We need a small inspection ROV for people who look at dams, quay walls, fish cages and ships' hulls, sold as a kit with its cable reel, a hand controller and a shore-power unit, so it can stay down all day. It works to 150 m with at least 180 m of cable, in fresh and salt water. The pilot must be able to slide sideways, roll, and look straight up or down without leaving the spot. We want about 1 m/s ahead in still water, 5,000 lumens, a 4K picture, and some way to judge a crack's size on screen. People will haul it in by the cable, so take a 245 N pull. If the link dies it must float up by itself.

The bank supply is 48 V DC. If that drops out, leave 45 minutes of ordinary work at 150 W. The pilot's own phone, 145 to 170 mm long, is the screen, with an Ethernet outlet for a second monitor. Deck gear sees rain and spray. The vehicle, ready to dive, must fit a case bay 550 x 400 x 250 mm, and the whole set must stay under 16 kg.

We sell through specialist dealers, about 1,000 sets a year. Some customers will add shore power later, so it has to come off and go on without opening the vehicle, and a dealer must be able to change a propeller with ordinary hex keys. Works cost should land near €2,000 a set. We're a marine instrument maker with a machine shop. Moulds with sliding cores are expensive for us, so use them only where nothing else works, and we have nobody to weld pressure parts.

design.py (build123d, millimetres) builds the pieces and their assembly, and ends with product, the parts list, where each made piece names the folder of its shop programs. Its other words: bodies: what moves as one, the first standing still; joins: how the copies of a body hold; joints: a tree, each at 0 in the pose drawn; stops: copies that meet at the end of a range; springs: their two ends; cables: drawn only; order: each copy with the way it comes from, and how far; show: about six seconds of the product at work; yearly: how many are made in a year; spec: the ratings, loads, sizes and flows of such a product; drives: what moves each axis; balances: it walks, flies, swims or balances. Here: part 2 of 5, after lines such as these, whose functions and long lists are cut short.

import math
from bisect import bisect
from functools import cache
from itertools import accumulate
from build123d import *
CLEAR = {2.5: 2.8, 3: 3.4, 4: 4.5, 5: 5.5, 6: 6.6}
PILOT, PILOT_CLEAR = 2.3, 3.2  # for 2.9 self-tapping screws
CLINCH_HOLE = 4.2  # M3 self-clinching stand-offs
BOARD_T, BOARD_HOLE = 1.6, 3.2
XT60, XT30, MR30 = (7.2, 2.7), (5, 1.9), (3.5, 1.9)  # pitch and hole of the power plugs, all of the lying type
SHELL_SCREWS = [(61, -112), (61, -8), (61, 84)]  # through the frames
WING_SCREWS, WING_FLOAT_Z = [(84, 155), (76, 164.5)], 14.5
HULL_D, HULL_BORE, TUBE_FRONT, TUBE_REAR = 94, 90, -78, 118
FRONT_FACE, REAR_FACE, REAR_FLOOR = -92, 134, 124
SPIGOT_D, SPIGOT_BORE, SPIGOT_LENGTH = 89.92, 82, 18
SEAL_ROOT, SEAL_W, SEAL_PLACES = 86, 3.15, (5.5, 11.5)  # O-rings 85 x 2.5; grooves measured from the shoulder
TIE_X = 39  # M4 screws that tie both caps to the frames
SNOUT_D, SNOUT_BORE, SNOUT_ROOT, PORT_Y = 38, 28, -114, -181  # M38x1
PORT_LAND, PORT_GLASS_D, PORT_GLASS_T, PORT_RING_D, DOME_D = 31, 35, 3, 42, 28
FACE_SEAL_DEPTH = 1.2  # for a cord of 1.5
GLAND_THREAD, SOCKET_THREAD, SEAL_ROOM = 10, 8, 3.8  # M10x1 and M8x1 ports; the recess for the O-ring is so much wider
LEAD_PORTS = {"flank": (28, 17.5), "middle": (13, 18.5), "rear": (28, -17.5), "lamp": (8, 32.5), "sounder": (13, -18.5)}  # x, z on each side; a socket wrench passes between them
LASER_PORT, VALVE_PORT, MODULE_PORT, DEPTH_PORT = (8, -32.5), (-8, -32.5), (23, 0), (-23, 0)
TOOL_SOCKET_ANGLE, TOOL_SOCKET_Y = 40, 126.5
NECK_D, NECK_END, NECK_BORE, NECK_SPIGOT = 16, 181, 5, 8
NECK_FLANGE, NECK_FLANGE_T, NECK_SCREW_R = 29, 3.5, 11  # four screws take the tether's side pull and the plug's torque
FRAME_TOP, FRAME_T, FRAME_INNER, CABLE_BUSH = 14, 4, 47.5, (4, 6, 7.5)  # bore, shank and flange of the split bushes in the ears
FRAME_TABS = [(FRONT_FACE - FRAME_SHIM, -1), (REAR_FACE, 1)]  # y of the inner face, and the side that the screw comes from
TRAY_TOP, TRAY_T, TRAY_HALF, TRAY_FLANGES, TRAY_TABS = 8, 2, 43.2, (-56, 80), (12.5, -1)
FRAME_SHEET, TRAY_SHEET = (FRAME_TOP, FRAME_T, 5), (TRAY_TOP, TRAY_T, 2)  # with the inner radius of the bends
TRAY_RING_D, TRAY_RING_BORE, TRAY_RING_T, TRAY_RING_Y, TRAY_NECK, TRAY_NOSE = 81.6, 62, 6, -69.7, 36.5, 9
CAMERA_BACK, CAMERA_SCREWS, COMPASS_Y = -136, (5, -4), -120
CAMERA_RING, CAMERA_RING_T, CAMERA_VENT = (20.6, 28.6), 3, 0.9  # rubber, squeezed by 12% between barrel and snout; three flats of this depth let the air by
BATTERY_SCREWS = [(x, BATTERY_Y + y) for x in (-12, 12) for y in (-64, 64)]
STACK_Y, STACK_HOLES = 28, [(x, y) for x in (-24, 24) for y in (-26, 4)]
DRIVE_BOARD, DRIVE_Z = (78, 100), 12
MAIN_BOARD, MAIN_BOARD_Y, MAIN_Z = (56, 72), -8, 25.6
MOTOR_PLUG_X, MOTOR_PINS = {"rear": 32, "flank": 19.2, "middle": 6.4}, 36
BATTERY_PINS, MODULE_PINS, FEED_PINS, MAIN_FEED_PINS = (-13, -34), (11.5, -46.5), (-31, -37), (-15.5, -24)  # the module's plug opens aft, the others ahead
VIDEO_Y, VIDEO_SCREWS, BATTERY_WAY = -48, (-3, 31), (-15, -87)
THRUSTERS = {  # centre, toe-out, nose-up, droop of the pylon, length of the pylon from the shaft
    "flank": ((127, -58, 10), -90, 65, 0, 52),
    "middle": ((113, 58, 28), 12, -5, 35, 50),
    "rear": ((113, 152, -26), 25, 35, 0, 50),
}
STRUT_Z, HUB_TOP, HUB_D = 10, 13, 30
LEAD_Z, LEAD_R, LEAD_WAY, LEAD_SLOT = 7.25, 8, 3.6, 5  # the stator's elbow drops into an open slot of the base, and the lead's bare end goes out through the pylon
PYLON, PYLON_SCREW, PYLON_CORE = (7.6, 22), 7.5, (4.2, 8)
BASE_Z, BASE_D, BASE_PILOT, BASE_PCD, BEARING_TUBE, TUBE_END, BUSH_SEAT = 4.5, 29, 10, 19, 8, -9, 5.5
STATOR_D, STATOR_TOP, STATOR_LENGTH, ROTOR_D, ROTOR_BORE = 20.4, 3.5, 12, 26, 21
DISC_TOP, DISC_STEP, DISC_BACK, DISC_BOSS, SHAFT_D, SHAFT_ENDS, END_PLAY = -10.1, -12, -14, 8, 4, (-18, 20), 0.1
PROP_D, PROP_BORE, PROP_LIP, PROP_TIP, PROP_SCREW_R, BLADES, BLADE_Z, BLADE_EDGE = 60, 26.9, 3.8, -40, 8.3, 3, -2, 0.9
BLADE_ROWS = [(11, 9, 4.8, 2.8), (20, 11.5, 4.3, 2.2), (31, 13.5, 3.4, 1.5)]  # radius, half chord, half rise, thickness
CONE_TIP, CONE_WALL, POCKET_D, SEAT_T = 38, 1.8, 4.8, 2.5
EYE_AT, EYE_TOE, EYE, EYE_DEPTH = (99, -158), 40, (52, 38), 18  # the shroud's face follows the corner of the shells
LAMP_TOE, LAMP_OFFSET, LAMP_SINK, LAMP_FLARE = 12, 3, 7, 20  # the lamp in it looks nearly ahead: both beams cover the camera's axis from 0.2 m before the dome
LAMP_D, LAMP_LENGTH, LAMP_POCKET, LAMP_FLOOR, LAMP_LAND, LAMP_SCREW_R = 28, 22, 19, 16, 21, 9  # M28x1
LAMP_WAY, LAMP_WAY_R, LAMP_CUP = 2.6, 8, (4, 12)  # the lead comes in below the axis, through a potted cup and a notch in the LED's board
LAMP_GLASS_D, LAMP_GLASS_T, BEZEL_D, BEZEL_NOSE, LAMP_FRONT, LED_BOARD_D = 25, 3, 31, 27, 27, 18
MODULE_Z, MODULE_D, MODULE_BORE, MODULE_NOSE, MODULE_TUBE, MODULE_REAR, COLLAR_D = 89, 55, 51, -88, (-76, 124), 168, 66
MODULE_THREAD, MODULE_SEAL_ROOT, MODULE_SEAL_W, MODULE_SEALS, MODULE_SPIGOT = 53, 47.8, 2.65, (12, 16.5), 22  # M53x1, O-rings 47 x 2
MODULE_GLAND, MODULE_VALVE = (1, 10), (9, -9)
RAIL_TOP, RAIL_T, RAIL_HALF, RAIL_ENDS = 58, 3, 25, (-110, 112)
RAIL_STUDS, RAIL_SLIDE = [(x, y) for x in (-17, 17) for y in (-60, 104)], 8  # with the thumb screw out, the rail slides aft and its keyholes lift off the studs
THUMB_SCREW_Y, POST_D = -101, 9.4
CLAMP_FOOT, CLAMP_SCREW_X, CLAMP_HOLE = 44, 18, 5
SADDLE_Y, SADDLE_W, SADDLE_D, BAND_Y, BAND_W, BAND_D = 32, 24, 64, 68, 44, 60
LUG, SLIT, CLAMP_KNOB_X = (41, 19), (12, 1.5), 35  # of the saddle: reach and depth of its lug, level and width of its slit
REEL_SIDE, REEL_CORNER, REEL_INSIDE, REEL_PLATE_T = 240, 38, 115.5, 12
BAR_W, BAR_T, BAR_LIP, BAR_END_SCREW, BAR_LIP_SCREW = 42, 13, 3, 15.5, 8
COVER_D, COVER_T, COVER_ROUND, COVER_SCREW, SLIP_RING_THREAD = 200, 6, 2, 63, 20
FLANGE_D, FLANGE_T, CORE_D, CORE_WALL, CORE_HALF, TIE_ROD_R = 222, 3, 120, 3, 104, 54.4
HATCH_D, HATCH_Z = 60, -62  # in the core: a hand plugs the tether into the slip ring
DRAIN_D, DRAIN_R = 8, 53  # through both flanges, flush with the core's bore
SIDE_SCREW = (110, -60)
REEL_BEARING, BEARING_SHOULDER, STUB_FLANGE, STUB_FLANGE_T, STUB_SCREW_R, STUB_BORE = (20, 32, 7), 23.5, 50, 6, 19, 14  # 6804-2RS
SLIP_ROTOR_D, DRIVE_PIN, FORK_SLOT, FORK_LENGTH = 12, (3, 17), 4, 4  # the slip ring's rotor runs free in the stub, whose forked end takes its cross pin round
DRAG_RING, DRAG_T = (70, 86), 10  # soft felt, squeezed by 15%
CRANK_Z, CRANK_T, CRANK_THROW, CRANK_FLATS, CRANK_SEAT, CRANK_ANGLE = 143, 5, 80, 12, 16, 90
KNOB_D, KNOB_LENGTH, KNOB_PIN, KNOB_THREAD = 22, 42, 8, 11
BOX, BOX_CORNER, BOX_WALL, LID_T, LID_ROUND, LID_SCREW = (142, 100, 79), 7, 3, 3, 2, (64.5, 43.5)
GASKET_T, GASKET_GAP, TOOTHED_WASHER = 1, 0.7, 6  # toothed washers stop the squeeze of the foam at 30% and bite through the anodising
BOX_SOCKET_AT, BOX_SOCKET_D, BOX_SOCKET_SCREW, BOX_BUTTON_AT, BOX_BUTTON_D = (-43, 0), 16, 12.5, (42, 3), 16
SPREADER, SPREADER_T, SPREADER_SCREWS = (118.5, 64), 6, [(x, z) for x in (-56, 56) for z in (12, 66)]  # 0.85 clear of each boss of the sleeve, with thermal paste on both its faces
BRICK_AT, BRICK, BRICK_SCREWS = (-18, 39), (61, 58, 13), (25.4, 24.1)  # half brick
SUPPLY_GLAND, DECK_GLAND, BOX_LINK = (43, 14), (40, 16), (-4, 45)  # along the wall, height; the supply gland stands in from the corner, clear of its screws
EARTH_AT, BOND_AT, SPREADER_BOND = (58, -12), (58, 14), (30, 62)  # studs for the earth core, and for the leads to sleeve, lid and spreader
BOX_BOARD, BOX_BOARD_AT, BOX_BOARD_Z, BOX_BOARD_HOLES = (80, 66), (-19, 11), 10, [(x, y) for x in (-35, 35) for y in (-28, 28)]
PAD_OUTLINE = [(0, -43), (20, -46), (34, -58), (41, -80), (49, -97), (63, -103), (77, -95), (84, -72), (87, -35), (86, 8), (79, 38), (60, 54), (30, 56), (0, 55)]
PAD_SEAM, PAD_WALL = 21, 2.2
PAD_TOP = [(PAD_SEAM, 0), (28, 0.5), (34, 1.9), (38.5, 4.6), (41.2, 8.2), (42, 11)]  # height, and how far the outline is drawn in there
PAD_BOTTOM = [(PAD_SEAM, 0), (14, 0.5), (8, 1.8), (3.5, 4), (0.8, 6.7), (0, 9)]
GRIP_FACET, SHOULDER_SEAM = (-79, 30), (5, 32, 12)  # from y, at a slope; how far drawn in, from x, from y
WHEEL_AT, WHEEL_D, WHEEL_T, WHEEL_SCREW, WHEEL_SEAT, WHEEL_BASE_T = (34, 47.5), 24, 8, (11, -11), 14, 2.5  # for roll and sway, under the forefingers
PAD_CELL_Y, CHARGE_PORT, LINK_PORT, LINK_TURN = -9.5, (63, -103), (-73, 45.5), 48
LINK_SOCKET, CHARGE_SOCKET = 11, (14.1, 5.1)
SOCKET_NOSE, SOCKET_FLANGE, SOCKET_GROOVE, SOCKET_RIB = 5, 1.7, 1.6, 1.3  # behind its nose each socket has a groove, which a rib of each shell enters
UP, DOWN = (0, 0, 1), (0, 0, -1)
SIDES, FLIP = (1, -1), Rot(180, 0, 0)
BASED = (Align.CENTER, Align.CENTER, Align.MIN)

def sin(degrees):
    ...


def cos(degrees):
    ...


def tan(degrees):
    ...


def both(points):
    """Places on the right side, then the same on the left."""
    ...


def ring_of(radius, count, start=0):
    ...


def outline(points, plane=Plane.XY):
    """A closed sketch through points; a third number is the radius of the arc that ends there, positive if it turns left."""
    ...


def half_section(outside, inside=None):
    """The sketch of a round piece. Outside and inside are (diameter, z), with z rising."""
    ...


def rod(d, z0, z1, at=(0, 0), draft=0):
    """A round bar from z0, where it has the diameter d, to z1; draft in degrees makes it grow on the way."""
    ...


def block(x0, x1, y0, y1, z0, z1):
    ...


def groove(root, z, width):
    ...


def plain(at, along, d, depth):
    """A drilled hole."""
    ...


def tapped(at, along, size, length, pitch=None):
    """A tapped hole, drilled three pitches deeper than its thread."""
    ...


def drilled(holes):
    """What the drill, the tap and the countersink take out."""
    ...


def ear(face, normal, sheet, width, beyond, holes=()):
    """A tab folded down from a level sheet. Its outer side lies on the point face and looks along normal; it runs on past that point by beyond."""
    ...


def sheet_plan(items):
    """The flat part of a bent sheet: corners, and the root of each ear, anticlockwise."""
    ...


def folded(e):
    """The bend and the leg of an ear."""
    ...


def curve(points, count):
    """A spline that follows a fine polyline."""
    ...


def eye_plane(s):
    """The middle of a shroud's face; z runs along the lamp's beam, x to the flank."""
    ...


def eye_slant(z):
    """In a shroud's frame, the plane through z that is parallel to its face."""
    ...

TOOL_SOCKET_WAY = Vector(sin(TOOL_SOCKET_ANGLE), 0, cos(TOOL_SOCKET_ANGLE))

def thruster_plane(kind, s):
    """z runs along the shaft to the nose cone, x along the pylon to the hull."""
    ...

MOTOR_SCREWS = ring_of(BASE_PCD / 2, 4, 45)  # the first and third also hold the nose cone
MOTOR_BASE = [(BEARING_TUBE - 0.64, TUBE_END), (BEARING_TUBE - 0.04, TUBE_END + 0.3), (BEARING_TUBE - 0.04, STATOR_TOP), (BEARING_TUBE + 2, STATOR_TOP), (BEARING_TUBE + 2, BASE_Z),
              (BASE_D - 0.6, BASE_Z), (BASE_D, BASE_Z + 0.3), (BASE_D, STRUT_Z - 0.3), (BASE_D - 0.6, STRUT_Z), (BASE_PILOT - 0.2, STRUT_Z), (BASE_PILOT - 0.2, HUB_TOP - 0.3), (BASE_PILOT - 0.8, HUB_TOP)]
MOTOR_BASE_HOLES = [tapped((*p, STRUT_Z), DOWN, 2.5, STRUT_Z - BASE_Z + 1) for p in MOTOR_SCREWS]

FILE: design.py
def make_motor_base():
    with BuildPart() as part:
        revolve(half_section(MOTOR_BASE, [(BUSH_SEAT, TUBE_END), (BUSH_SEAT, HUB_TOP)]), Axis.Z)
        with BuildSketch(Plane.XY.offset(BASE_Z)):
            with Locations((LEAD_R + BASE_D / 4, 0)):
                SlotCenterToCenter(BASE_D / 2, LEAD_SLOT)
        extrude(amount=STRUT_Z - BASE_Z, mode=Mode.SUBTRACT)
        add(drilled(MOTOR_BASE_HOLES), mode=Mode.SUBTRACT)
    return part.part


ROTOR_DISC = [(DISC_BOSS, SHAFT_ENDS[0]), (DISC_BOSS, DISC_BACK), (ROTOR_D - 0.6, DISC_BACK), (ROTOR_D, DISC_BACK + 0.3), (ROTOR_D, DISC_STEP),
              (ROTOR_BORE - 0.04, DISC_STEP), (ROTOR_BORE - 0.04, DISC_TOP - 0.3), (ROTOR_BORE - 0.64, DISC_TOP)]
SHAFT_SEAT = SHAFT_D - 0.03  # pressed onto the shaft's knurl
PROP_SCREWS = ring_of(PROP_SCREW_R, 2, 90)
ROTOR_DISC_HOLES = [tapped((*p, DISC_BACK), UP, 2.5, DISC_TOP - DISC_BACK + 1) for p in PROP_SCREWS]


def make_rotor_disc():
    with BuildPart() as part:
        revolve(half_section(ROTOR_DISC, [(SHAFT_SEAT, SHAFT_ENDS[0]), (SHAFT_SEAT, DISC_TOP)]), Axis.Z)
        add(drilled(ROTOR_DISC_HOLES), mode=Mode.SUBTRACT)
    return part.part


def make_rotor_shaft():
    with BuildPart() as part:
        add(rod(SHAFT_D, *SHAFT_ENDS))
        chamfer(part.edges().filter_by(GeomType.CIRCLE), 0.3)
    return part.part


def bullet(d, base, waist, tip, taper):
    """A round body that narrows by taper from its base to its waist, and closes in a half ellipse at its tip."""
    r, way = d / 2 - abs(waist - base) * sin(taper), math.copysign(1, tip - base)
    arc = [Vector(r * cos(a) - abs(tip - waist) * sin(taper) * sin(a) * cos(a), 0, waist + (tip - waist) * sin(a)) for a in range(91)]
    corners = [Vector(0, 0, tip), Vector(0, 0, base), Vector(d / 2, 0, base), arc[0]]
    return Solid.revolve(Face(Wire([curve(arc, 10), *(Edge.make_line(a, b) for a, b in zip(corners, corners[1:]))])), 360, Axis.Z)


def cone_pockets(places, seat, way):
    """The wells and holes for two M2.5 screws whose seats bear at z = seat."""
    return [rod(POCKET_D, seat + way * SEAT_T, seat + way * 30, p, 0.6) for p in places] + [rod(CLEAR[2.5], seat - way * 0.5, seat + way * (SEAT_T + 1), p) for p in places]


def make_nose_cone():
    with BuildSketch(Plane.XY.offset(HUB_TOP - 2)) as plan:
        with PolarLocations(BASE_PCD / 2 + 4, 2, 45):
            SlotCenterToCenter(8, POCKET_D + 2.2)
    bosses = [extrude(face, CONE_TIP - HUB_TOP, dir=UP, taper=-0.6).solid() for face in plan.sketch.faces()]
    with BuildPart() as part:
        add(bullet(HUB_D, HUB_TOP, HUB_TOP + 4, CONE_TIP, 1.5))
        add(bullet(HUB_D - 2 * CONE_WALL, HUB_TOP - 1, HUB_TOP + 4, CONE_TIP - CONE_WALL, 1.5).cut(*bosses), mode=Mode.SUBTRACT)
        add(cone_pockets(MOTOR_SCREWS[::2], HUB_TOP, 1), mode=Mode.SUBTRACT)
    return part.part


def blade(hand):
    sections = []
    for r, chord, rise, thick in BLADE_ROWS:
        edge = lambda s, up: Vector(r, s * chord, BLADE_Z + s * hand * rise + up * BLADE_EDGE / 2)
        faces = [Edge.make_three_point_arc(edge(-up, up), (r, 0, BLADE_Z + up * thick / 2), edge(up, up)) for up in SIDES]
        sections.append(Wire([faces[0], Edge.make_line(edge(1, 1), edge(1, -1)), faces[1], Edge.make_line(edge(-1, -1), edge(-1, 1))]))
    return Solid.make_loft(sections) & rod(PROP_D, -20, 20)


def propeller(hand):
    bosses = [rod(POCKET_D + 2.6, DISC_BACK, PROP_TIP, p, 0.6) for p in PROP_SCREWS]
    with BuildPart() as part:
        add(bullet(HUB_D, PROP_LIP, DISC_BACK - 2, PROP_TIP, 1))
        with PolarLocations(0, BLADES):
            add(blade(hand))
        add(bullet(PROP_BORE, PROP_LIP + 1, DISC_BACK - 2, PROP_TIP + CONE_WALL, 1).cut(*bosses), mode=Mode.SUBTRACT)
        add(cone_pockets(PROP_SCREWS, DISC_BACK, -1), mode=Mode.SUBTRACT)
    return part.part


def make_right_propeller():
    return propeller(1)


def make_left_propeller():
    return propeller(-1)


ELBOW_END = BASE_D / 2 - 0.5


def make_stator():
    """Its lead leaves the epoxy through a moulded elbow, which fills the slot of the base."""
    half = LEAD_SLOT / 2 - 0.15
    with BuildPart() as part:
        add(rod(BEARING_TUBE + 4, STATOR_TOP - STATOR_LENGTH, STATOR_TOP))
        with BuildSketch(Plane.XY.offset(STATOR_TOP)):
            with PolarLocations(STATOR_D / 2 - 2.5, 9):
                Rectangle(6, 4.2)
            Circle(STATOR_D / 2, mode=Mode.INTERSECT)
        extrude(amount=-STATOR_LENGTH)
        add([rod(4, STATOR_TOP, LEAD_Z, (LEAD_R, 0)), rod(2 * half, LEAD_Z - half, LEAD_Z + half, (LEAD_R, 0)), block(LEAD_R, ELBOW_END, -half, half, LEAD_Z - half, LEAD_Z + half)])
        Hole(BEARING_TUBE / 2)
    return part.part


def make_magnet_ring():
    with BuildPart() as part:
        revolve(half_section([(ROTOR_D, DISC_STEP), (ROTOR_D, STATOR_TOP)], [(ROTOR_BORE, DISC_STEP), (ROTOR_BORE, STATOR_TOP)]), Axis.Z)
        with Locations((0, 0, DISC_TOP + 1)):
            with PolarLocations(ROTOR_BORE / 2, 12):
                Box(2.6, 1, STATOR_LENGTH + 1, align=BASED, mode=Mode.SUBTRACT)
    return part.part


def make_bush():
    with BuildPart() as part:
        revolve(half_section([(BUSH_SEAT, -5), (BUSH_SEAT, 0), (8, 0), (8, 1)], [(SHAFT_D + 0.06, -5), (SHAFT_D + 0.06, 1)]), Axis.Z)
    return part.part


def make_shaft_collar():
    with BuildPart() as part:
        revolve(half_section([(10, 0), (10, 5)], [(SHAFT_D + 0.02, 0), (SHAFT_D + 0.02, 5)]), Axis.Z)
        add(Plane((0, 0, 2.5), z_dir=(1, 0, 0)).location * rod(3, 0, 6), mode=Mode.SUBTRACT)
    return part.part


# ================================================================ Pressure hull, frames and lamps; round pieces lie with z aft and y down
HULL_TUBE = ([(HULL_D - 1, TUBE_FRONT), (HULL_D, TUBE_FRONT + 0.5), (HULL_D, TUBE_REAR - 0.5), (HULL_D - 1, TUBE_REAR)],
             [(HULL_BORE + 1.4, TUBE_FRONT), (HULL_BORE, TUBE_FRONT + 2), (HULL_BORE, TUBE_REAR - 2), (HULL_BORE + 1.4, TUBE_REAR)])


def make_hull_tube():
    with BuildPart() as part:
        revolve(half_section(*HULL_TUBE), Axis.Z)
    return part.part


FRONT_END, REAR_END = TUBE_FRONT + SPIGOT_LENGTH, TUBE_REAR - SPIGOT_LENGTH
PORT_THREAD = (PORT_Y + 4, PORT_Y + 12)
FRONT_CAP = ([(PORT_LAND, PORT_Y), (PORT_LAND, PORT_Y + FACE_SEAL_DEPTH), (PORT_GLASS_D, PORT_Y + FACE_SEAL_DEPTH), (PORT_GLASS_D, PORT_THREAD[0]), (SNOUT_D - 1.6, PORT_THREAD[0]),
              (SNOUT_D, PORT_THREAD[0] + 0.8), (SNOUT_D, SNOUT_ROOT), (65, FRONT_FACE), (HULL_D - 1, FRONT_FACE), (HULL_D, FRONT_FACE + 0.5), (HULL_D, TUBE_FRONT),
              (SPIGOT_D, TUBE_FRONT), (SPIGOT_D, FRONT_END - 1.5), (SPIGOT_D - 1.2, FRONT_END)],
             [(SNOUT_BORE, PORT_Y), (SNOUT_BORE, SNOUT_ROOT - 1), (68, FRONT_FACE + 10), (68, TUBE_FRONT - 1), (SPIGOT_BORE, TUBE_FRONT + 2), (SPIGOT_BORE, FRONT_END)])
FRONT_SEALS = [TUBE_FRONT + v - SEAL_W / 2 for v in SEAL_PLACES]
FRONT_CAP_HOLES = [tapped((s * TIE_X, 0, FRONT_FACE), UP, 4, 8) for s in SIDES]


def make_front_cap():
    with BuildPart() as part:
        revolve(half_section(*FRONT_CAP), Axis.Z)
        add([groove(SEAL_ROOT, z, SEAL_W) for z in FRONT_SEALS] + drilled(FRONT_CAP_HOLES), mode=Mode.SUBTRACT)
    return part.part


REAR_CAP = ([(SPIGOT_D - 1.2, REAR_END), (SPIGOT_D, REAR_END + 1.5), (SPIGOT_D, TUBE_REAR), (HULL_D, TUBE_REAR), (HULL_D, REAR_FACE - 0.5), (HULL_D - 1, REAR_FACE)],
            [(SPIGOT_BORE, REAR_END), (SPIGOT_BORE, TUBE_REAR), (SPIGOT_BORE - 12, REAR_FLOOR), (GLAND_THREAD, REAR_FLOOR), (GLAND_THREAD, REAR_FACE - FACE_SEAL_DEPTH),
             (GLAND_THREAD + SEAL_ROOM, REAR_FACE - FACE_SEAL_DEPTH), (GLAND_THREAD + SEAL_ROOM, REAR_FACE)])
REAR_SEALS = [TUBE_REAR - v - SEAL_W / 2 for v in SEAL_PLACES]
PENETRATORS = both(list(LEAD_PORTS.values())) + [LASER_PORT]
SMALL_PORTS, LARGE_PORTS, NECK_SCREWS = PENETRATORS + [VALVE_PORT], [MODULE_PORT, DEPTH_PORT], ring_of(NECK_SCREW_R, 4, 45)
TOOL_PORT = Vector(TOOL_SOCKET_WAY.X, -TOOL_SOCKET_WAY.Z, 0)
TOOL_WIRE_R, TOOL_SHANK, PORT_SHANK = 33, 8.5, 13
REAR_CAP_HOLES = [tapped((x, -z, REAR_FACE), DOWN, size, PORT_SHANK + 1.5, 1) for size, ports in ((SOCKET_THREAD, SMALL_PORTS), (GLAND_THREAD, LARGE_PORTS)) for x, z in ports]
REAR_CAP_HOLES += [tapped((s * TIE_X, 0, REAR_FACE), DOWN, 4, 7.2) for s in SIDES] + [tapped((s * TRAY_TABS[0], -TRAY_TABS[1], REAR_FLOOR), UP, 3, 4.8) for s in SIDES]
REAR_CAP_HOLES += [tapped((*p, REAR_FACE), DOWN, 3, 5.3) for p in NECK_SCREWS]
REAR_CAP_HOLES += [tapped(TOOL_PORT * (HULL_D / 2) + Vector(0, 0, TOOL_SOCKET_Y), -TOOL_PORT, SOCKET_THREAD, 11, 1), plain(TOOL_PORT * TOOL_WIRE_R + Vector(0, 0, REAR_FLOOR), UP, 4, 4)]
TOOL_SEAT = HULL_D / 2 - 1  # a flat for the tool socket's O-ring


def make_rear_cap():
    with BuildPart() as part:
        revolve(half_section(*REAR_CAP), Axis.Z)
        with BuildSketch(Plane(TOOL_PORT * TOOL_SEAT + Vector(0, 0, TUBE_REAR), x_dir=UP, z_dir=TOOL_PORT)):
            Rectangle(60, 40)
        extrude(amount=5, mode=Mode.SUBTRACT)
        add([groove(SEAL_ROOT, z, SEAL_W) for z in REAR_SEALS] + drilled(REAR_CAP_HOLES), mode=Mode.SUBTRACT)
    return part.part


GLASS_FRONT = PORT_Y - PORT_GLASS_T
PORT_RING = ([(PORT_RING_D - 4, GLASS_FRONT - 2.5), (PORT_RING_D, GLASS_FRONT - 0.5), (PORT_RING_D, PORT_THREAD[1] - 1.4), (PORT_RING_D - 0.8, PORT_THREAD[1] - 1)],
             [(DOME_D + 1.5, GLASS_FRONT - 2.5), (DOME_D + 1.5, GLASS_FRONT), (PORT_GLASS_D + 0.1, GLASS_FRONT), (PORT_GLASS_D + 0.1, PORT_THREAD[0] - 2),
              (SNOUT_D, PORT_THREAD[0] - 2), (SNOUT_D, PORT_THREAD[1] - 1)])


def make_port_ring():
    with BuildPart() as part:
        revolve(half_section(*PORT_RING), Axis.Z)
    return part.part


NECK_SEAT, NECK_FRONT, NECK_BACK = 10, REAR_FACE - NECK_SPIGOT, REAR_FACE + NECK_FLANGE_T  # the plug's M10x1 thread is NECK_SEAT long
TETHER_NECK = ([(GLAND_THREAD - 1.1, NECK_FRONT), (GLAND_THREAD - 0.1, NECK_FRONT + 0.5), (GLAND_THREAD - 0.1, REAR_FACE), (NECK_FLANGE - 0.6, REAR_FACE), (NECK_FLANGE, REAR_FACE + 0.3),
                (NECK_FLANGE, NECK_BACK - 0.3), (NECK_FLANGE - 0.6, NECK_BACK), (NECK_D, NECK_BACK), (NECK_D, NECK_END - 0.5), (NECK_D - 1, NECK_END)],
               [(NECK_BORE, NECK_FRONT), (NECK_BORE, NECK_END - NECK_SEAT - 5.2), (GLAND_THREAD - 1, NECK_END - NECK_SEAT - 4), (GLAND_THREAD - 1, NECK_END - NECK_SEAT - 1),
                (GLAND_THREAD, NECK_END - NECK_SEAT - 1), (GLAND_THREAD, NECK_END)])
NECK_HOLES = [plain((*p, REAR_FACE), UP, 3.2, NECK_FLANGE_T + 0.1) for p in NECK_SCREWS]


def make_tether_neck():
    with BuildPart() as part:
        revolve(half_section(*TETHER_NECK), Axis.Z)
        add(drilled(NECK_HOLES), mode=Mode.SUBTRACT)
    return part.part


def lamp_place(s):
    """The back of a lamp housing; z looks out and y up."""
    return eye_plane(s).location * Pos(LAMP_OFFSET, 0, -LAMP_SINK - LAMP_FRONT) * Rot(0, 0, 90 - 90 * s)


def pad_plane(kind):
    """The end of a right pylon; z looks to the hull, and x along the shaft."""
    plane = thruster_plane(kind, 1)
    return Plane(plane.from_local_coords((THRUSTERS[kind][4], 0, LEAD_Z)), x_dir=plane.z_dir, z_dir=plane.x_dir)


def frame_plan():
    flank, middle, rear = (ear(pad_plane(kind).origin, -pad_plane(kind).z_dir, FRAME_SHEET, *size) for kind, size in zip(THRUSTERS, ((20, 13), (26, 7.5), (22, 10))))
    front_tab, rear_tab = (ear((TIE_X, y, 0), (0, -way, 0), FRAME_SHEET, 11, 8.5) for y, way in FRAME_TABS)
    lamp_ear = ear(lamp_place(1).position, eye_plane(1).z_dir, FRAME_SHEET, 28, LAMP_WAY_R + 7)
    edge, front, back = flank["centre"].X, front_tab["centre"].Y, rear_tab["centre"].Y
    return [(FRAME_INNER, front - 2), (TIE_X + 5.5, front - 2), front_tab, (TIE_X - 5.5, front - 6), (54, -121), lamp_ear, (104, -106), (77, -100), (edge, -84), flank, (edge, -30), (68, -14), (68, 6), (61, 24), middle, (57, 62),
            (68, 76), (68, 104), rear, (57.4, 135.5), (90, 151), (90, 160), (80, 170), (70, 170), (60, 153), (TIE_X - 5.5, back + 8), rear_tab, (TIE_X + 5.5, back + 2), (FRAME_INNER, back + 2)]


FRAME_HOLES = [(p, PILOT_CLEAR + 0.4) for p in SHELL_SCREWS]


def frame_drilling(hand):
    """The holes that are drilled after bending: in the ears, in the tabs, and for the wing."""
    lamp = Plane(lamp_place(1) * FLIP)
    ears = [(pad_plane(kind), PYLON_SCREW, PILOT_CLEAR, 0) for kind in THRUSTERS] + [(lamp, LAMP_SCREW_R, CLEAR[3], LAMP_WAY_R)]
    holes = [(plane.from_local_coords((s * pitch, 0 if s else drop)), plane.z_dir, d if s else CABLE_BUSH[1]) for plane, pitch, d, drop in ears for s in (-1, 0, 1)]
    holes += [(Vector(TIE_X, y), Vector(0, way), CLEAR[4]) for y, way in FRAME_TABS]
    flip = lambda v: (hand * v.X, v.Y, v.Z)
    return [plain(flip(at), flip(along), d, FRAME_T + 0.3) for at, along, d in holes] + [tapped((hand * x, y, FRAME_TOP), DOWN, 3, FRAME_T + 1) for x, y in WING_SCREWS]


def bent_sheet(plan, sheet, holes, drilling=()):
    top, thick, _ = sheet
    with BuildPart() as part:
        extrude(outline(sheet_plan(plan), Plane.XY.offset(top)), thick, dir=DOWN)
        add([folded(e) for e in plan if isinstance(e, dict)])
        add([rod(d, top - thick, top, p) for p, d in holes] + drilled(drilling), mode=Mode.SUBTRACT)
    return part.part


def make_right_frame():
    return bent_sheet(frame_plan(), FRAME_SHEET, FRAME_HOLES, frame_drilling(1))


def make_left_frame():
    return mirror(make_right_frame(), Plane.YZ)

def tray_plan():
    (x, z), (first, last), edge = TRAY_TABS, TRAY_FLANGES, TRAY_HALF - TRAY_T - TRAY_SHEET[2]
    tabs = [ear((s * x, REAR_FLOOR, z), (0, 1, 0), TRAY_SHEET, 9, 5, [((s * x, REAR_FLOOR, z), CLEAR[3])]) for s in SIDES]
    flanges = [ear((s * TRAY_HALF, (first + last) / 2, 0), (s, 0, 0), TRAY_SHEET, last - first, 5) for s in SIDES]
    camera = ear((0, CAMERA_BACK, 0), (0, -1, 0), TRAY_SHEET, 2 * TRAY_NOSE, 8.5, [((s * CAMERA_SCREWS[0], CAMERA_BACK, CAMERA_SCREWS[1]), CLEAR[2.5]) for s in SIDES])
    front = [(TRAY_NOSE, TRAY_RING_Y - 11), (TRAY_NECK - 5, TRAY_RING_Y - 8), (TRAY_NECK, TRAY_RING_Y - 5), (TRAY_NECK, TRAY_RING_Y), (edge, TRAY_RING_Y)]
    back = [(x + 8.5, last), (x + 4.5, last + 4)]
    notch, left = [(x - 4.5, REAR_END - 4), (4.5 - x, REAR_END - 4)], lambda points: [(-a, b) for a, b in points[::-1]]
    return [camera, *front, flanges[0], *back, tabs[0], *notch, tabs[1], *left(back), flanges[1], *left(front)]


STACK_POSTS = [(x, STACK_Y + y) for x, y in STACK_HOLES]
VIDEO_POSTS = [(x, VIDEO_Y) for x in VIDEO_SCREWS]
TRAY_HOLES = [(p, CLEAR[3]) for p in BATTERY_SCREWS] + [(p, CLINCH_HOLE) for p in STACK_POSTS + VIDEO_POSTS]
TRAY_UNDER = TRAY_TOP - TRAY_T


def make_tray():
    return bent_sheet(tray_plan(), TRAY_SHEET, TRAY_HOLES)


def make_tray_ring():
    """It slides over the tray's nose and carries it in the front cap; its legs stand beside the battery."""
    with BuildPart() as part:
        with BuildSketch():
            Circle(TRAY_RING_D / 2)
            Circle(TRAY_RING_BORE / 2, mode=Mode.SUBTRACT)
            leg = [(33, -TRAY_TOP), (33, 10), (22, 30), (30, 38), (30, 45)]
            Polygon(*leg, *[(-x, y) for x, y in leg[::-1]], align=None, mode=Mode.SUBTRACT)
            with Locations((0, TRAY_T / 2 - TRAY_TOP)):
                Rectangle(2 * TRAY_NECK + 0.6, TRAY_T + 0.3, mode=Mode.SUBTRACT)
        extrude(amount=TRAY_RING_T)
    return part.part


def make_camera_ring():
    """It steadies and damps the camera's free end in the snout."""
    bore, across = CAMERA_RING
    with BuildPart() as part:
        with BuildSketch():
            Circle(across / 2)
            RegularPolygon(across / 2 - CAMERA_VENT, 3, major_radius=False, mode=Mode.INTERSECT)
            Circle(bore / 2, mode=Mode.SUBTRACT)
        extrude(amount=CAMERA_RING_T)
    return part.part


def bare_board(size, holes, plugs=()):
    """plugs: the place, the number of pins, and the pitch and hole of each power plug."""
    with BuildPart() as part:
        with BuildSketch():
            RectangleRounded(*size, 3)
            with Locations(*holes):
                Circle(BOARD_HOLE / 2, mode=Mode.SUBTRACT)
            for at, pins, (pitch, hole) in plugs:
                with Locations(at), GridLocations(pitch, 0, pins, 1):
                    Circle(hole / 2, mode=Mode.SUBTRACT)
        extrude(amount=BOARD_T)
    return part.part


def make_drive_board():
    motors = [((s * x, MOTOR_PINS), 3, MR30) for x in MOTOR_PLUG_X.values() for s in SIDES]
    return bare_board(DRIVE_BOARD, STACK_HOLES, [(BATTERY_PINS, 2, XT60), (MODULE_PINS, 2, XT30), (FEED_PINS, 2, XT30), *motors])


MAIN_HOLES = [(x, y - MAIN_BOARD_Y) for x, y in STACK_HOLES]


def make_main_board():
    return bare_board(MAIN_BOARD, MAIN_HOLES, [(MAIN_FEED_PINS, 2, XT30)])


LAMP_THREAD = (LAMP_LENGTH - 11, LAMP_LENGTH - 4)
LAMP_HOUSING = ([(LAMP_D - 1, 0), (LAMP_D, 0.5), (LAMP_D, LAMP_THREAD[1] - 0.8), (LAMP_D - 1.6, LAMP_THREAD[1]), (LAMP_GLASS_D, LAMP_THREAD[1]), (LAMP_GLASS_D, LAMP_LENGTH - FACE_SEAL_DEPTH),
                 (LAMP_LAND, LAMP_LENGTH - FACE_SEAL_DEPTH), (LAMP_LAND, LAMP_LENGTH)], [(0, 0), (0, LAMP_FLOOR), (LAMP_POCKET, LAMP_FLOOR), (LAMP_POCKET, LAMP_LENGTH)])
LAMP_HOLES = [tapped((s * LAMP_SCREW_R, 0, 0), UP, 3, 7) for s in SIDES] + [plain((0, -LAMP_WAY_R, 0), UP, *hole) for hole in (LAMP_CUP, (LAMP_WAY, LAMP_FLOOR + 0.5))]
LAMP_GLASS_FRONT = LAMP_LENGTH + LAMP_GLASS_T
BEZEL_NOSE_LENGTH = 4
BEZEL_STEP = LAMP_FRONT - BEZEL_NOSE_LENGTH
LAMP_BEZEL = ([(BEZEL_D - 0.6, LAMP_THREAD[0] + 1), (BEZEL_D, LAMP_THREAD[0] + 1.3), (BEZEL_D, BEZEL_STEP - 3.5), (BEZEL_NOSE + 0.4, BEZEL_STEP), (BEZEL_NOSE, BEZEL_STEP), (BEZEL_NOSE, LAMP_FRONT - 0.5), (BEZEL_NOSE - 1, LAMP_FRONT)],
              [(LAMP_D, LAMP_THREAD[0] + 1), (LAMP_D, LAMP_THREAD[1] + 2), (LAMP_GLASS_D + 0.1, LAMP_THREAD[1] + 2), (LAMP_GLASS_D + 0.1, LAMP_GLASS_FRONT), (LAMP_LAND, LAMP_GLASS_FRONT), (LAMP_LAND, LAMP_FRONT)])


def make_lamp_housing():
    with BuildPart() as part:
        revolve(half_section(*LAMP_HOUSING), Axis.Z)
        add(drilled(LAMP_HOLES), mode=Mode.SUBTRACT)
    return part.part


def make_lamp_bezel():
    with BuildPart() as part:
        revolve(half_section(*LAMP_BEZEL), Axis.Z)
    return part.part


SHROUD_WALL, SHROUD_ROWS = 1.8, [(-EYE_DEPTH, 0), (-11, 0.4), (-6.5, 1.2), (-3, 2.5), (0, 4.2)]  # z, how far the oval is drawn in there


def shroud_body(wall=0.0):
    rows = [(z - wall * (k in (0, 4)) - wall / 2 * (k == 3), inset + wall * (0.8 if k == 4 else 1)) for k, (z, inset) in enumerate(SHROUD_ROWS)]
    return Solid.make_loft([Wire(Edge.make_ellipse(EYE[0] / 2 - 1.2 * inset, EYE[1] / 2 - 0.8 * inset, eye_slant(z))) for z, inset in rows])


def lamp_socket(wall=0.0):
    """The seat of the bezel's nose, and the flare that lets the beam out."""
    d = BEZEL_NOSE + 0.2 + 2 * wall
    section = half_section([(d - 0.1 - wall / 6, -BEZEL_NOSE_LENGTH), (d, 0), (d + 2 * EYE[1] * tan(LAMP_FLARE), EYE[1])])
    return Solid.revolve(section.face(), 360, Axis.Z).moved(Pos(LAMP_OFFSET, 0, -LAMP_SINK))


def make_lamp_shroud():
    with BuildPart() as part:
        add(shroud_body())
        add(shroud_body(SHROUD_WALL) - lamp_socket(SHROUD_WALL), mode=Mode.SUBTRACT)
        add(lamp_socket(), mode=Mode.SUBTRACT)
    return part.part


# ================================================================ Shore-power module
TUBE_A, TUBE_B = MODULE_TUBE
MODULE_THREAD_LENGTH, MODULE_FIT, THREAD_RELIEF = 7, MODULE_BORE - 0.08, 1.6
MODULE_MOUTH = [(MODULE_THREAD, 0), (MODULE_THREAD, MODULE_THREAD_LENGTH + THREAD_RELIEF), (MODULE_BORE + 0.9, MODULE_THREAD_LENGTH + THREAD_RELIEF), (MODULE_BORE, MODULE_THREAD_LENGTH + 3)]
MODULE_SHELL = ([(MODULE_D, TUBE_A), (MODULE_D, TUBE_B)],
                [(d, TUBE_A + v) for d, v in MODULE_MOUTH] + [(d, TUBE_B - v) for d, v in MODULE_MOUTH[::-1]])


def make_module_tube():
    with BuildPart() as part:
        revolve(half_section(*MODULE_SHELL), Axis.Z)
    return part.part


def module_spigot(z, way):
    """From the shoulder at z to the spigot's end."""
    return [(d, z + way * v) for d, v in ((MODULE_THREAD, 0), (MODULE_THREAD, MODULE_THREAD_LENGTH - 1), (MODULE_FIT, MODULE_THREAD_LENGTH), (MODULE_FIT, MODULE_SPIGOT - 1.5), (MODULE_FIT - 1.2, MODULE_SPIGOT))]


MODULE_HOLLOW, MODULE_CHAMBER = 42, 56  # the air in the caps carries the module
MODULE_NOSE_CAP = ([(MODULE_D - 12, MODULE_NOSE), (MODULE_D, MODULE_NOSE + 6, 6), (MODULE_D, TUBE_A), *module_spigot(TUBE_A, 1)],
                   [(0, MODULE_NOSE), (0, MODULE_NOSE + 6), (MODULE_HOLLOW, MODULE_NOSE + 6), (MODULE_HOLLOW, TUBE_A + MODULE_SPIGOT)])
MODULE_SHANK = 16  # of gland and valve
MODULE_FLOOR, CHAMBER_FROM = MODULE_REAR - 11, TUBE_B + 6
MODULE_TAIL_CAP = ([*module_spigot(TUBE_B, -1)[::-1], (COLLAR_D - 7, TUBE_B), (COLLAR_D - 3, TUBE_B + 2), (COLLAR_D - 3, MODULE_REAR - 13), (COLLAR_D, MODULE_REAR - 11.5), (COLLAR_D, MODULE_REAR - 1.5), (COLLAR_D - 3, MODULE_REAR)],
                   [(MODULE_HOLLOW, TUBE_B - MODULE_SPIGOT), (MODULE_HOLLOW, CHAMBER_FROM), (MODULE_CHAMBER, CHAMBER_FROM), (MODULE_CHAMBER, MODULE_FLOOR), (0, MODULE_FLOOR), (0, MODULE_REAR)])
NOSE_CAP_SEALS = [TUBE_A + v - MODULE_SEAL_W / 2 for v in MODULE_SEALS]
TAIL_CAP_SEALS = [TUBE_B - v - MODULE_SEAL_W / 2 for v in MODULE_SEALS]
MODULE_CAP_HOLES = [tapped((x, -z, MODULE_REAR), DOWN, GLAND_THREAD, MODULE_REAR - MODULE_FLOOR + 2, 1) for x, z in (MODULE_GLAND, MODULE_VALVE)]
MODULE_CAP_HOLES += [plain((x, y, MODULE_REAR - 6.5), (-x, -y, 0), 4, 3) for x, y in ring_of(COLLAR_D / 2, 4, 90)]  # for a hook spanner


def make_module_nose_cap():
    with BuildPart() as part:
        revolve(half_section(*MODULE_NOSE_CAP), Axis.Z)
        add([groove(MODULE_SEAL_ROOT, z, MODULE_SEAL_W) for z in NOSE_CAP_SEALS] + [groove(MODULE_BORE + 0.6, TUBE_A, THREAD_RELIEF)], mode=Mode.SUBTRACT)
    return part.part


def make_module_tail_cap():
    with BuildPart() as part:
        revolve(half_section(*MODULE_TAIL_CAP), Axis.Z)
        add([groove(MODULE_SEAL_ROOT, z, MODULE_SEAL_W) for z in TAIL_CAP_SEALS] + [groove(MODULE_BORE + 0.6, TUBE_B - THREAD_RELIEF, THREAD_RELIEF)] + drilled(MODULE_CAP_HOLES), mode=Mode.SUBTRACT)
    return part.part


CLAMP_UNDER, CLAMP_BORE = MODULE_Z - RAIL_TOP, MODULE_D + 0.2


def clamp_section(d, lug=None):
    """A ring on a foot; y points down."""
    x, r = CLAMP_FOOT / 2, d / 2
    y = math.sqrt(r * r - x * x)
    right = [(lug[0], 0), lug, (x, lug[1])] if lug else [(x, y, r)]
    with BuildSketch() as sketch:
        add(outline([(-x, CLAMP_UNDER), (-x, y), (-r, 0, r), (0, -r, r), (r, 0, r), *right, (x, CLAMP_UNDER)]))
        corners = lambda *spots: sketch.vertices().filter_by(lambda v: any(math.dist((v.X, v.Y), p) < 0.01 for p in spots))
        if lug:
            fillet(corners((r, 0), (x, lug[1])), 5.5)
            fillet(corners((lug[0], 0), lug), 2)
        fillet(corners((-x, y), (x, y)), 10)
    return sketch.sketch


def clamp_holes(d, width):
    return [tapped((s * CLAMP_SCREW_X, CLAMP_UNDER, width / 2), (0, -1, 0), 4, 6.1) for s in SIDES] + [plain((0, -d / 2, width / 2), (0, 1, 0), CLAMP_HOLE, (d - CLAMP_BORE) / 2 + 1)]


BAND_HOLES = clamp_holes(BAND_D, BAND_W)
SADDLE_HOLES = clamp_holes(SADDLE_D, SADDLE_W) + [plain((CLAMP_KNOB_X, LUG[1], SADDLE_W / 2), (0, -1, 0), CLEAR[5], LUG[1] - SLIT[0] - SLIT[1] / 2),
                                                  tapped((CLAMP_KNOB_X, LUG[1], SADDLE_W / 2), (0, -1, 0), 5, LUG[1] + 3)]


def make_module_saddle():
    """Its knob draws the slit shut and clamps the tube."""
    with BuildPart() as part:
        extrude(clamp_section(SADDLE_D, LUG), SADDLE_W, dir=UP)
        Hole(CLAMP_BORE / 2)
        add(drilled(SADDLE_HOLES) + [block(0, LUG[0], SLIT[0] - SLIT[1] / 2, SLIT[0] + SLIT[1] / 2, 0, SADDLE_W)], mode=Mode.SUBTRACT)
    return part.part


def make_module_band():
    with BuildPart() as part:
        extrude(clamp_section(BAND_D), BAND_W, dir=UP)
        Hole(CLAMP_BORE / 2)
        add(drilled(BAND_HOLES), mode=Mode.SUBTRACT)
    return part.part


CLAMP_SCREWS = [(s * CLAMP_SCREW_X, y) for y in (SADDLE_Y, BAND_Y) for s in SIDES]
RAIL_PLAN = [(7, RAIL_ENDS[0]), (RAIL_HALF, RAIL_ENDS[0] + 26), (RAIL_HALF, RAIL_ENDS[1])]
RAIL_PLAN += [(-x, y) for x, y in RAIL_PLAN[::-1]]
RAIL_SINKS = [dict(plain((*p, 0), UP, CLEAR[4], RAIL_T + 1), countersink=9) for p in CLAMP_SCREWS]
RAIL_WINDOWS = [(-66, 18, 40), (-11, 30, 62), (62, 18, 76)]  # y, width, length
STUD_NECK, STUD_HEAD = (5.5, RAIL_T + 0.1), (9, 2)  # diameter and height


def make_module_rail(holes=RAIL_SINKS):
    with BuildPart() as part:
        with BuildSketch() as sketch:
            Polygon(*RAIL_PLAN, align=None)
            fillet(sketch.vertices(), 5)
            with Locations((0, THUMB_SCREW_Y)):
                Circle(CLEAR[4] / 2, mode=Mode.SUBTRACT)
            with Locations(*[(x, y - RAIL_SLIDE) for x, y in RAIL_STUDS]):
                Circle(STUD_HEAD[0] / 2 + 0.3, mode=Mode.SUBTRACT)
                with Locations((0, RAIL_SLIDE / 2)):
                    SlotCenterToCenter(RAIL_SLIDE, STUD_NECK[0] + 0.3, rotation=90, mode=Mode.SUBTRACT)
            for y, wide, long in RAIL_WINDOWS:
                with Locations((0, y)):
                    SlotOverall(long, wide, rotation=90, mode=Mode.SUBTRACT)
        extrude(amount=RAIL_T)
        add(drilled(holes), mode=Mode.SUBTRACT)
    return part.part


# ================================================================ Reel
CORNER_WAYS = range(45, 360, 90)
CORNER_REACH = (REEL_SIDE - REEL_CORNER) / math.sqrt(2)  # from the axis to a cut corner
BAR_SEAT, BAR_SCREW_DEPTH = CORNER_REACH - BAR_LIP, 8.5


def turned_by(angle, x, y):
    return (x * cos(angle) - y * sin(angle), x * sin(angle) + y * cos(angle))


def plate_outline():
    """Each cut corner is let in for the lip of a cross bar."""
    half = REEL_SIDE / math.sqrt(2) - BAR_SEAT
    return [turned_by(a, BAR_SEAT, s * half) for a in CORNER_WAYS for s in (-1, 1)]


BAR_SCREWS = [turned_by(a, CORNER_REACH - BAR_SCREW_DEPTH, s * BAR_END_SCREW) for a in CORNER_WAYS for s in SIDES]
COVER_SCREWS = [(a * COVER_SCREW, b * COVER_SCREW) for a in SIDES for b in SIDES]
SIDE_SCREWS, BAR_END_PILOT = both([SIDE_SCREW]), 3
PLATE_EDGE_HOLES = [plain((*turned_by(a, BAR_SEAT, s * BAR_LIP_SCREW), REEL_PLATE_T / 2), (*turned_by(a, -1, 0), 0), PILOT, 12) for a in CORNER_WAYS for s in SIDES]
BEARING_SEAT, PLATE_WAY = REEL_BEARING[1] - 0.1, 27


def reel_plate(pilots):
    """z = 0 is the inner side."""
    with BuildPart() as part:
        extrude(outline(plate_outline()), REEL_PLATE_T, dir=UP)
        add([rod(BEARING_SEAT, 0, REEL_BEARING[2]), rod(PLATE_WAY, 0, REEL_PLATE_T)], mode=Mode.SUBTRACT)
        add([rod(d, 0, REEL_PLATE_T, p) for d, places in ((CLEAR[4], BAR_SCREWS), (BAR_END_PILOT, SIDE_SCREWS), (PILOT, pilots)) for p in places] + drilled(PLATE_EDGE_HOLES), mode=Mode.SUBTRACT)
    return part.part


def make_reel_front_plate():
    return reel_plate(COVER_SCREWS)


def make_reel_back_plate():
    return reel_plate([])


BAR_HALF = REEL_INSIDE + REEL_PLATE_T
BAR_HOLES = [plain((s * REEL_INSIDE, t * BAR_END_SCREW, -BAR_SCREW_DEPTH), (-s, 0, 0), BAR_END_PILOT, 16) for s in SIDES for t in SIDES]
BAR_LIP_HOLES = [(s * (REEL_INSIDE + REEL_PLATE_T / 2), t * BAR_LIP_SCREW) for s in SIDES for t in SIDES]


def make_cross_bar():
    """Along x; z = 0 is its outer face."""
    with BuildPart() as part:
        add(block(-BAR_HALF, BAR_HALF, -BAR_W / 2, BAR_W / 2, -BAR_LIP, 0))
        add(block(-REEL_INSIDE, REEL_INSIDE, -BAR_W / 2, BAR_W / 2, -BAR_T, 0))
        add([rod(PILOT_CLEAR, -BAR_LIP, 0, p) for p in BAR_LIP_HOLES] + drilled(BAR_HOLES), mode=Mode.SUBTRACT)
    return part.part


COVER_HOLES = [tapped((0, 0, COVER_T), DOWN, SLIP_RING_THREAD, COVER_T + 3, 1.5)] + [plain((*p, COVER_T), DOWN, PILOT_CLEAR, COVER_T + 1) for p in COVER_SCREWS]


def make_reel_cover():
    with BuildPart() as part:
        Cylinder(COVER_D / 2, COVER_T, align=BASED)
        fillet(part.edges().group_by(Axis.Z)[-1], COVER_ROUND)
        add(drilled(COVER_HOLES), mode=Mode.SUBTRACT)
    return part.part


TIE_RODS, STUB_SCREWS = ring_of(TIE_ROD_R, 4, 45), ring_of(STUB_SCREW_R, 4, 45)
FLANGE_HOLES = [((0, 0), 25.2)] + [(p, CLEAR[5]) for p in TIE_RODS] + [(p, CLEAR[4]) for p in STUB_SCREWS] + [(p, DRAIN_D) for p in ring_of(DRAIN_R, 4)]


def make_drum_flange():
    with BuildPart() as part:
        Cylinder(FLANGE_D / 2, FLANGE_T, align=BASED)
        add([rod(d, 0, FLANGE_T, p) for p, d in FLANGE_HOLES], mode=Mode.SUBTRACT)
    return part.part


def make_drum_core():
    with BuildPart() as part:
        Cylinder(CORE_D / 2, 2 * CORE_HALF)
        Hole(CORE_D / 2 - CORE_WALL)
        add(Plane((0, 0, HATCH_Z), z_dir=(1, 0, 0)).location * rod(HATCH_D, 0, CORE_D), mode=Mode.SUBTRACT)
    return part.part


JOURNAL, JOURNAL_END = REEL_BEARING[0] + 0.01, REEL_INSIDE + REEL_BEARING[2]
STUB_ROOT = [(STUB_FLANGE - 1, CORE_HALF - STUB_FLANGE_T), (STUB_FLANGE, CORE_HALF - STUB_FLANGE_T + 0.5), (STUB_FLANGE, CORE_HALF), (25, CORE_HALF), (25, CORE_HALF + FLANGE_T),
             (BEARING_SHOULDER, CORE_HALF + FLANGE_T + 1), (BEARING_SHOULDER, REEL_INSIDE), (JOURNAL, REEL_INSIDE), (JOURNAL, JOURNAL_END - 0.5), (JOURNAL - 1, JOURNAL_END)]
FORK_END = JOURNAL_END + FORK_LENGTH
HOLLOW_STUB = (STUB_ROOT + [(JOURNAL - 1, FORK_END - 0.5), (JOURNAL - 2, FORK_END)], [(STUB_BORE, CORE_HALF - STUB_FLANGE_T), (STUB_BORE, FORK_END)])
CRANK_END = CRANK_Z + CRANK_T - 0.5
CRANK_STUB = STUB_ROOT + [(JOURNAL - 1, CRANK_Z), (CRANK_SEAT - 0.1, CRANK_Z), (CRANK_SEAT - 0.1, CRANK_END - 0.5), (CRANK_SEAT - 1.1, CRANK_END)]
STUB_HOLES = [tapped((*p, CORE_HALF), DOWN, 4, STUB_FLANGE_T + 1.5) for p in STUB_SCREWS]
CRANK_STUB_HOLES = STUB_HOLES + [tapped((0, 0, CRANK_END), DOWN, 5, 13)]


def make_hollow_stub():
    with BuildPart() as part:
        revolve(half_section(*HOLLOW_STUB), Axis.Z)
        add([block(-JOURNAL, JOURNAL, -FORK_SLOT / 2, FORK_SLOT / 2, JOURNAL_END, FORK_END)] + drilled(STUB_HOLES), mode=Mode.SUBTRACT)
    return part.part


def make_crank_stub():
    with BuildPart() as part:
        revolve(half_section(CRANK_STUB), Axis.Z)
        add([block(-10, 10, s * (CRANK_FLATS - 0.1) / 2, s * 10, CRANK_Z, CRANK_END) for s in SIDES] + drilled(CRANK_STUB_HOLES), mode=Mode.SUBTRACT)
    return part.part


CRANK_HOLES = [tapped((CRANK_THROW, 0, CRANK_T), DOWN, 6, CRANK_T + 2)]
CRANK_EYES = (15, 10)  # radii


def make_crank(holes=CRANK_HOLES):
    with BuildPart() as part:
        with BuildSketch():
            lean = math.degrees(math.asin((CRANK_EYES[0] - CRANK_EYES[1]) / CRANK_THROW))
            (x0, y0), (x1, y1) = ((x + r * sin(lean), r * cos(lean)) for x, r in zip((0, CRANK_THROW), CRANK_EYES))
            add(outline([(x0, y0), (-CRANK_EYES[0], 0, CRANK_EYES[0]), (x0, -y0, CRANK_EYES[0]), (x1, -y1), (x1, y1, CRANK_EYES[1])]))
        extrude(amount=CRANK_T, dir=UP)
        add(rod(CRANK_SEAT + 0.1, 0, CRANK_T) & block(-10, 10, -CRANK_FLATS / 2 - 0.05, CRANK_FLATS / 2 + 0.05, 0, CRANK_T), mode=Mode.SUBTRACT)
        add(drilled(holes), mode=Mode.SUBTRACT)
    return part.part


KNOB_SEAT = 29.7
CRANK_KNOB = ([(14, 0), (14, 4), (KNOB_D, 22), (KNOB_D, KNOB_LENGTH - 3), (KNOB_D - 6, KNOB_LENGTH, 3)], [(KNOB_PIN + 0.2, 0), (KNOB_PIN + 0.2, KNOB_SEAT), (14, KNOB_SEAT), (14, KNOB_LENGTH)])


def make_crank_knob():
    with BuildPart() as part:
        revolve(half_section(*CRANK_KNOB), Axis.Z)
    return part.part


def make_drag_ring():
    with BuildPart() as part:
        Cylinder(DRAG_RING[1] / 2, DRAG_T, align=BASED)
        Hole(DRAG_RING[0] / 2)
    return part.part


# ================================================================ Interface box
LID_SCREWS = [(a * LID_SCREW[0], b * LID_SCREW[1]) for a in SIDES for b in SIDES]
BOX_TOP, BOX_FRONT, PORT_BOSS_D = BOX[2] - LID_T, -BOX[1] / 2, 8.8
SLEEVE_ENDS = (LID_T + GASKET_GAP, BOX_TOP - GASKET_GAP)
SLEEVE_HOLES = [tapped((*p, z), way, 3, 8) for p in LID_SCREWS for z, way in zip(SLEEVE_ENDS, (UP, DOWN))]
SLEEVE_HOLES += [plain((x, BOX_FRONT, z), (0, 1, 0), CLEAR[3], BOX_WALL + 0.5) for x, z in SPREADER_SCREWS]
SLEEVE_HOLES += [tapped(at, way, 12, BOX_WALL + 3.5, 1.5) for at, way in (((SUPPLY_GLAND[0], BOX_FRONT, SUPPLY_GLAND[1]), (0, 1, 0)), ((DECK_GLAND[0], -BOX_FRONT, DECK_GLAND[1]), (0, -1, 0)))]
SLEEVE_HOLES += [tapped((BOX[0] / 2, *BOX_LINK), (-1, 0, 0), 12, BOX_WALL + 2, 1)]


def sleeve_section():
    with BuildSketch() as sketch:
        RectangleRounded(*BOX[:2], BOX_CORNER)
        Rectangle(BOX[0] - 2 * BOX_WALL, BOX[1] - 2 * BOX_WALL, mode=Mode.SUBTRACT)
        with Locations(*LID_SCREWS):
            RectangleRounded(PORT_BOSS_D, PORT_BOSS_D, 3)
    return sketch.sketch


def make_box_sleeve():
    with BuildPart() as part:
        extrude(Plane.XY.offset(SLEEVE_ENDS[0]) * sleeve_section(), SLEEVE_ENDS[1] - SLEEVE_ENDS[0], dir=UP)
        add(drilled(SLEEVE_HOLES), mode=Mode.SUBTRACT)
    return part.part


def make_box_gasket():
    with BuildPart() as part:
        with BuildSketch():
            add(sleeve_section())
            with Locations(*LID_SCREWS):
                Circle(TOOTHED_WASHER / 2 + BOX_WALL + 0.2)
                Circle(TOOTHED_WASHER / 2 + 0.1, mode=Mode.SUBTRACT)
        extrude(amount=GASKET_T)
    return part.part


BOX_SOCKET_SCREWS = [(BOX_SOCKET_AT[0] + x, BOX_SOCKET_AT[1] + y) for x, y in ring_of(BOX_SOCKET_SCREW, 4, 20)]
BOX_POSTS = [(BOX_BOARD_AT[0] + x, BOX_BOARD_AT[1] + y) for x, y in BOX_BOARD_HOLES]
LID_CUTS = [(BOX_SOCKET_AT, BOX_SOCKET_D + 0.2)]
LID_HOLES = [dict(plain((*p, LID_T), DOWN, CLEAR[3], LID_T + 1), countersink=6.8) for p in LID_SCREWS] + [tapped((*p, LID_T), DOWN, 2.5, LID_T + 1) for p in BOX_SOCKET_SCREWS]
LID_HOLES += [tapped((*BOX_BUTTON_AT, LID_T), DOWN, BOX_BUTTON_D, LID_T + 2, 1)]
FLOOR_HOLES = [dict(plain((*p, 0), UP, CLEAR[3], LID_T + 1), countersink=6.8) for p in LID_SCREWS]
FLOOR_HOLES += [plain((*p, 0), UP, CLINCH_HOLE, LID_T + 1) for p in BOX_POSTS + [EARTH_AT, BOND_AT]]


def box_plate(cuts, holes, edge=0):
    with BuildPart() as part:
        with BuildSketch():
            RectangleRounded(*BOX[:2], BOX_CORNER)
        extrude(amount=LID_T)
        if edge:
            fillet(part.edges().group_by(Axis.Z)[-1], edge)
        add([rod(d, 0, LID_T, p) for p, d in cuts] + drilled(holes), mode=Mode.SUBTRACT)
    return part.part


def make_box_lid():
    return box_plate(LID_CUTS, LID_HOLES, LID_ROUND)


def make_box_floor(holes=FLOOR_HOLES):
    return box_plate([], holes)


BRICK_HOLES = [(BRICK_AT[0] + a * BRICK_SCREWS[0], BRICK_AT[1] + b * BRICK_SCREWS[1]) for a in SIDES for b in SIDES]
SPREADER_HOLES = [tapped((*p, SPREADER_T), DOWN, 3, SPREADER_T + 1) for p in SPREADER_SCREWS + BRICK_HOLES + [SPREADER_BOND]]


def make_heat_spreader(holes=SPREADER_HOLES):
    """y is the height in the box."""
    with BuildPart() as part:
        with BuildSketch() as sketch:
            with Locations((0, BOX[2] / 2)):
                Rectangle(*SPREADER)
            with Locations((SUPPLY_GLAND[0], SUPPLY_GLAND[1] - 10)):
                SlotOverall(40, 20, rotation=90, mode=Mode.SUBTRACT)
            fillet(sketch.vertices().filter_by(lambda v: abs(v.Y - BOX[2] / 2) > SPREADER[1] / 2 - 0.1), 3)
        extrude(amount=SPREADER_T)
        add(drilled(holes), mode=Mode.SUBTRACT)
    return part.part


def make_box_board():
    return bare_board(BOX_BOARD, BOX_BOARD_HOLES)


# ================================================================ Controller
def pad_wire(z, inset):
    points = [Vector(x, y, z) for x, y in PAD_OUTLINE + [(-x, y) for x, y in PAD_OUTLINE[-2:0:-1]]]
    rim = Edge.make_spline(points, periodic=True)
    return Wire(Edge.make_spline([rim @ (k / 64) + Vector(UP).cross(rim % (k / 64)) * inset for k in range(64)], periodic=True, parameters=list(range(65))))


@cache
def pad_body(side, wall=0.0):
    """The solid inside the upper (1) or lower (-1) shell, or wall further in."""
    rows = PAD_TOP if side > 0 else PAD_BOTTOM
    squeeze = 1 - (wall - bool(wall)) / abs(rows[-1][0] - PAD_SEAM)
    body = Solid.make_loft([pad_wire(PAD_SEAM + (z - PAD_SEAM) * squeeze - side * bool(wall), inset + wall * (1 - inset / 20)) for z, inset in rows])
    return body - Pos(0, GRIP_FACET[0], rows[-1][0]) * Rot(GRIP_FACET[1], 0, 0) * block(-100, 100, -50, 20, -wall, 30) if side > 0 else body


def link_port_place():
    """The face of the socket for the box's lead; z looks out."""
    return Plane((*LINK_PORT, PAD_SEAM), x_dir=UP, z_dir=(-sin(LINK_TURN), cos(LINK_TURN), 0)).location


def charge_port_place():
    return Plane((*CHARGE_PORT, PAD_SEAM), x_dir=UP, z_dir=(0, -1, 0)).location


def pad_gaps():
    with BuildSketch(Plane.XY.offset(-SOCKET_NOSE)) as port:
        SlotOverall(CHARGE_SOCKET[0] + 0.1, CHARGE_SOCKET[1] + 0.1, rotation=90)
    wheels = [rod(WHEEL_D + 1.2, PAD_SEAM - WHEEL_T / 2 - 0.5, PAD_SEAM + WHEEL_T / 2 + 0.5, p) for p in both([WHEEL_AT])]
    return [link_port_place() * rod(LINK_SOCKET + 0.1, -SOCKET_NOSE, 120), charge_port_place() * Solid.extrude(port.sketch.face(), (0, 0, 120)), *wheels]


SOCKET_DEPTH = SOCKET_NOSE + 2 * SOCKET_FLANGE + SOCKET_GROOVE
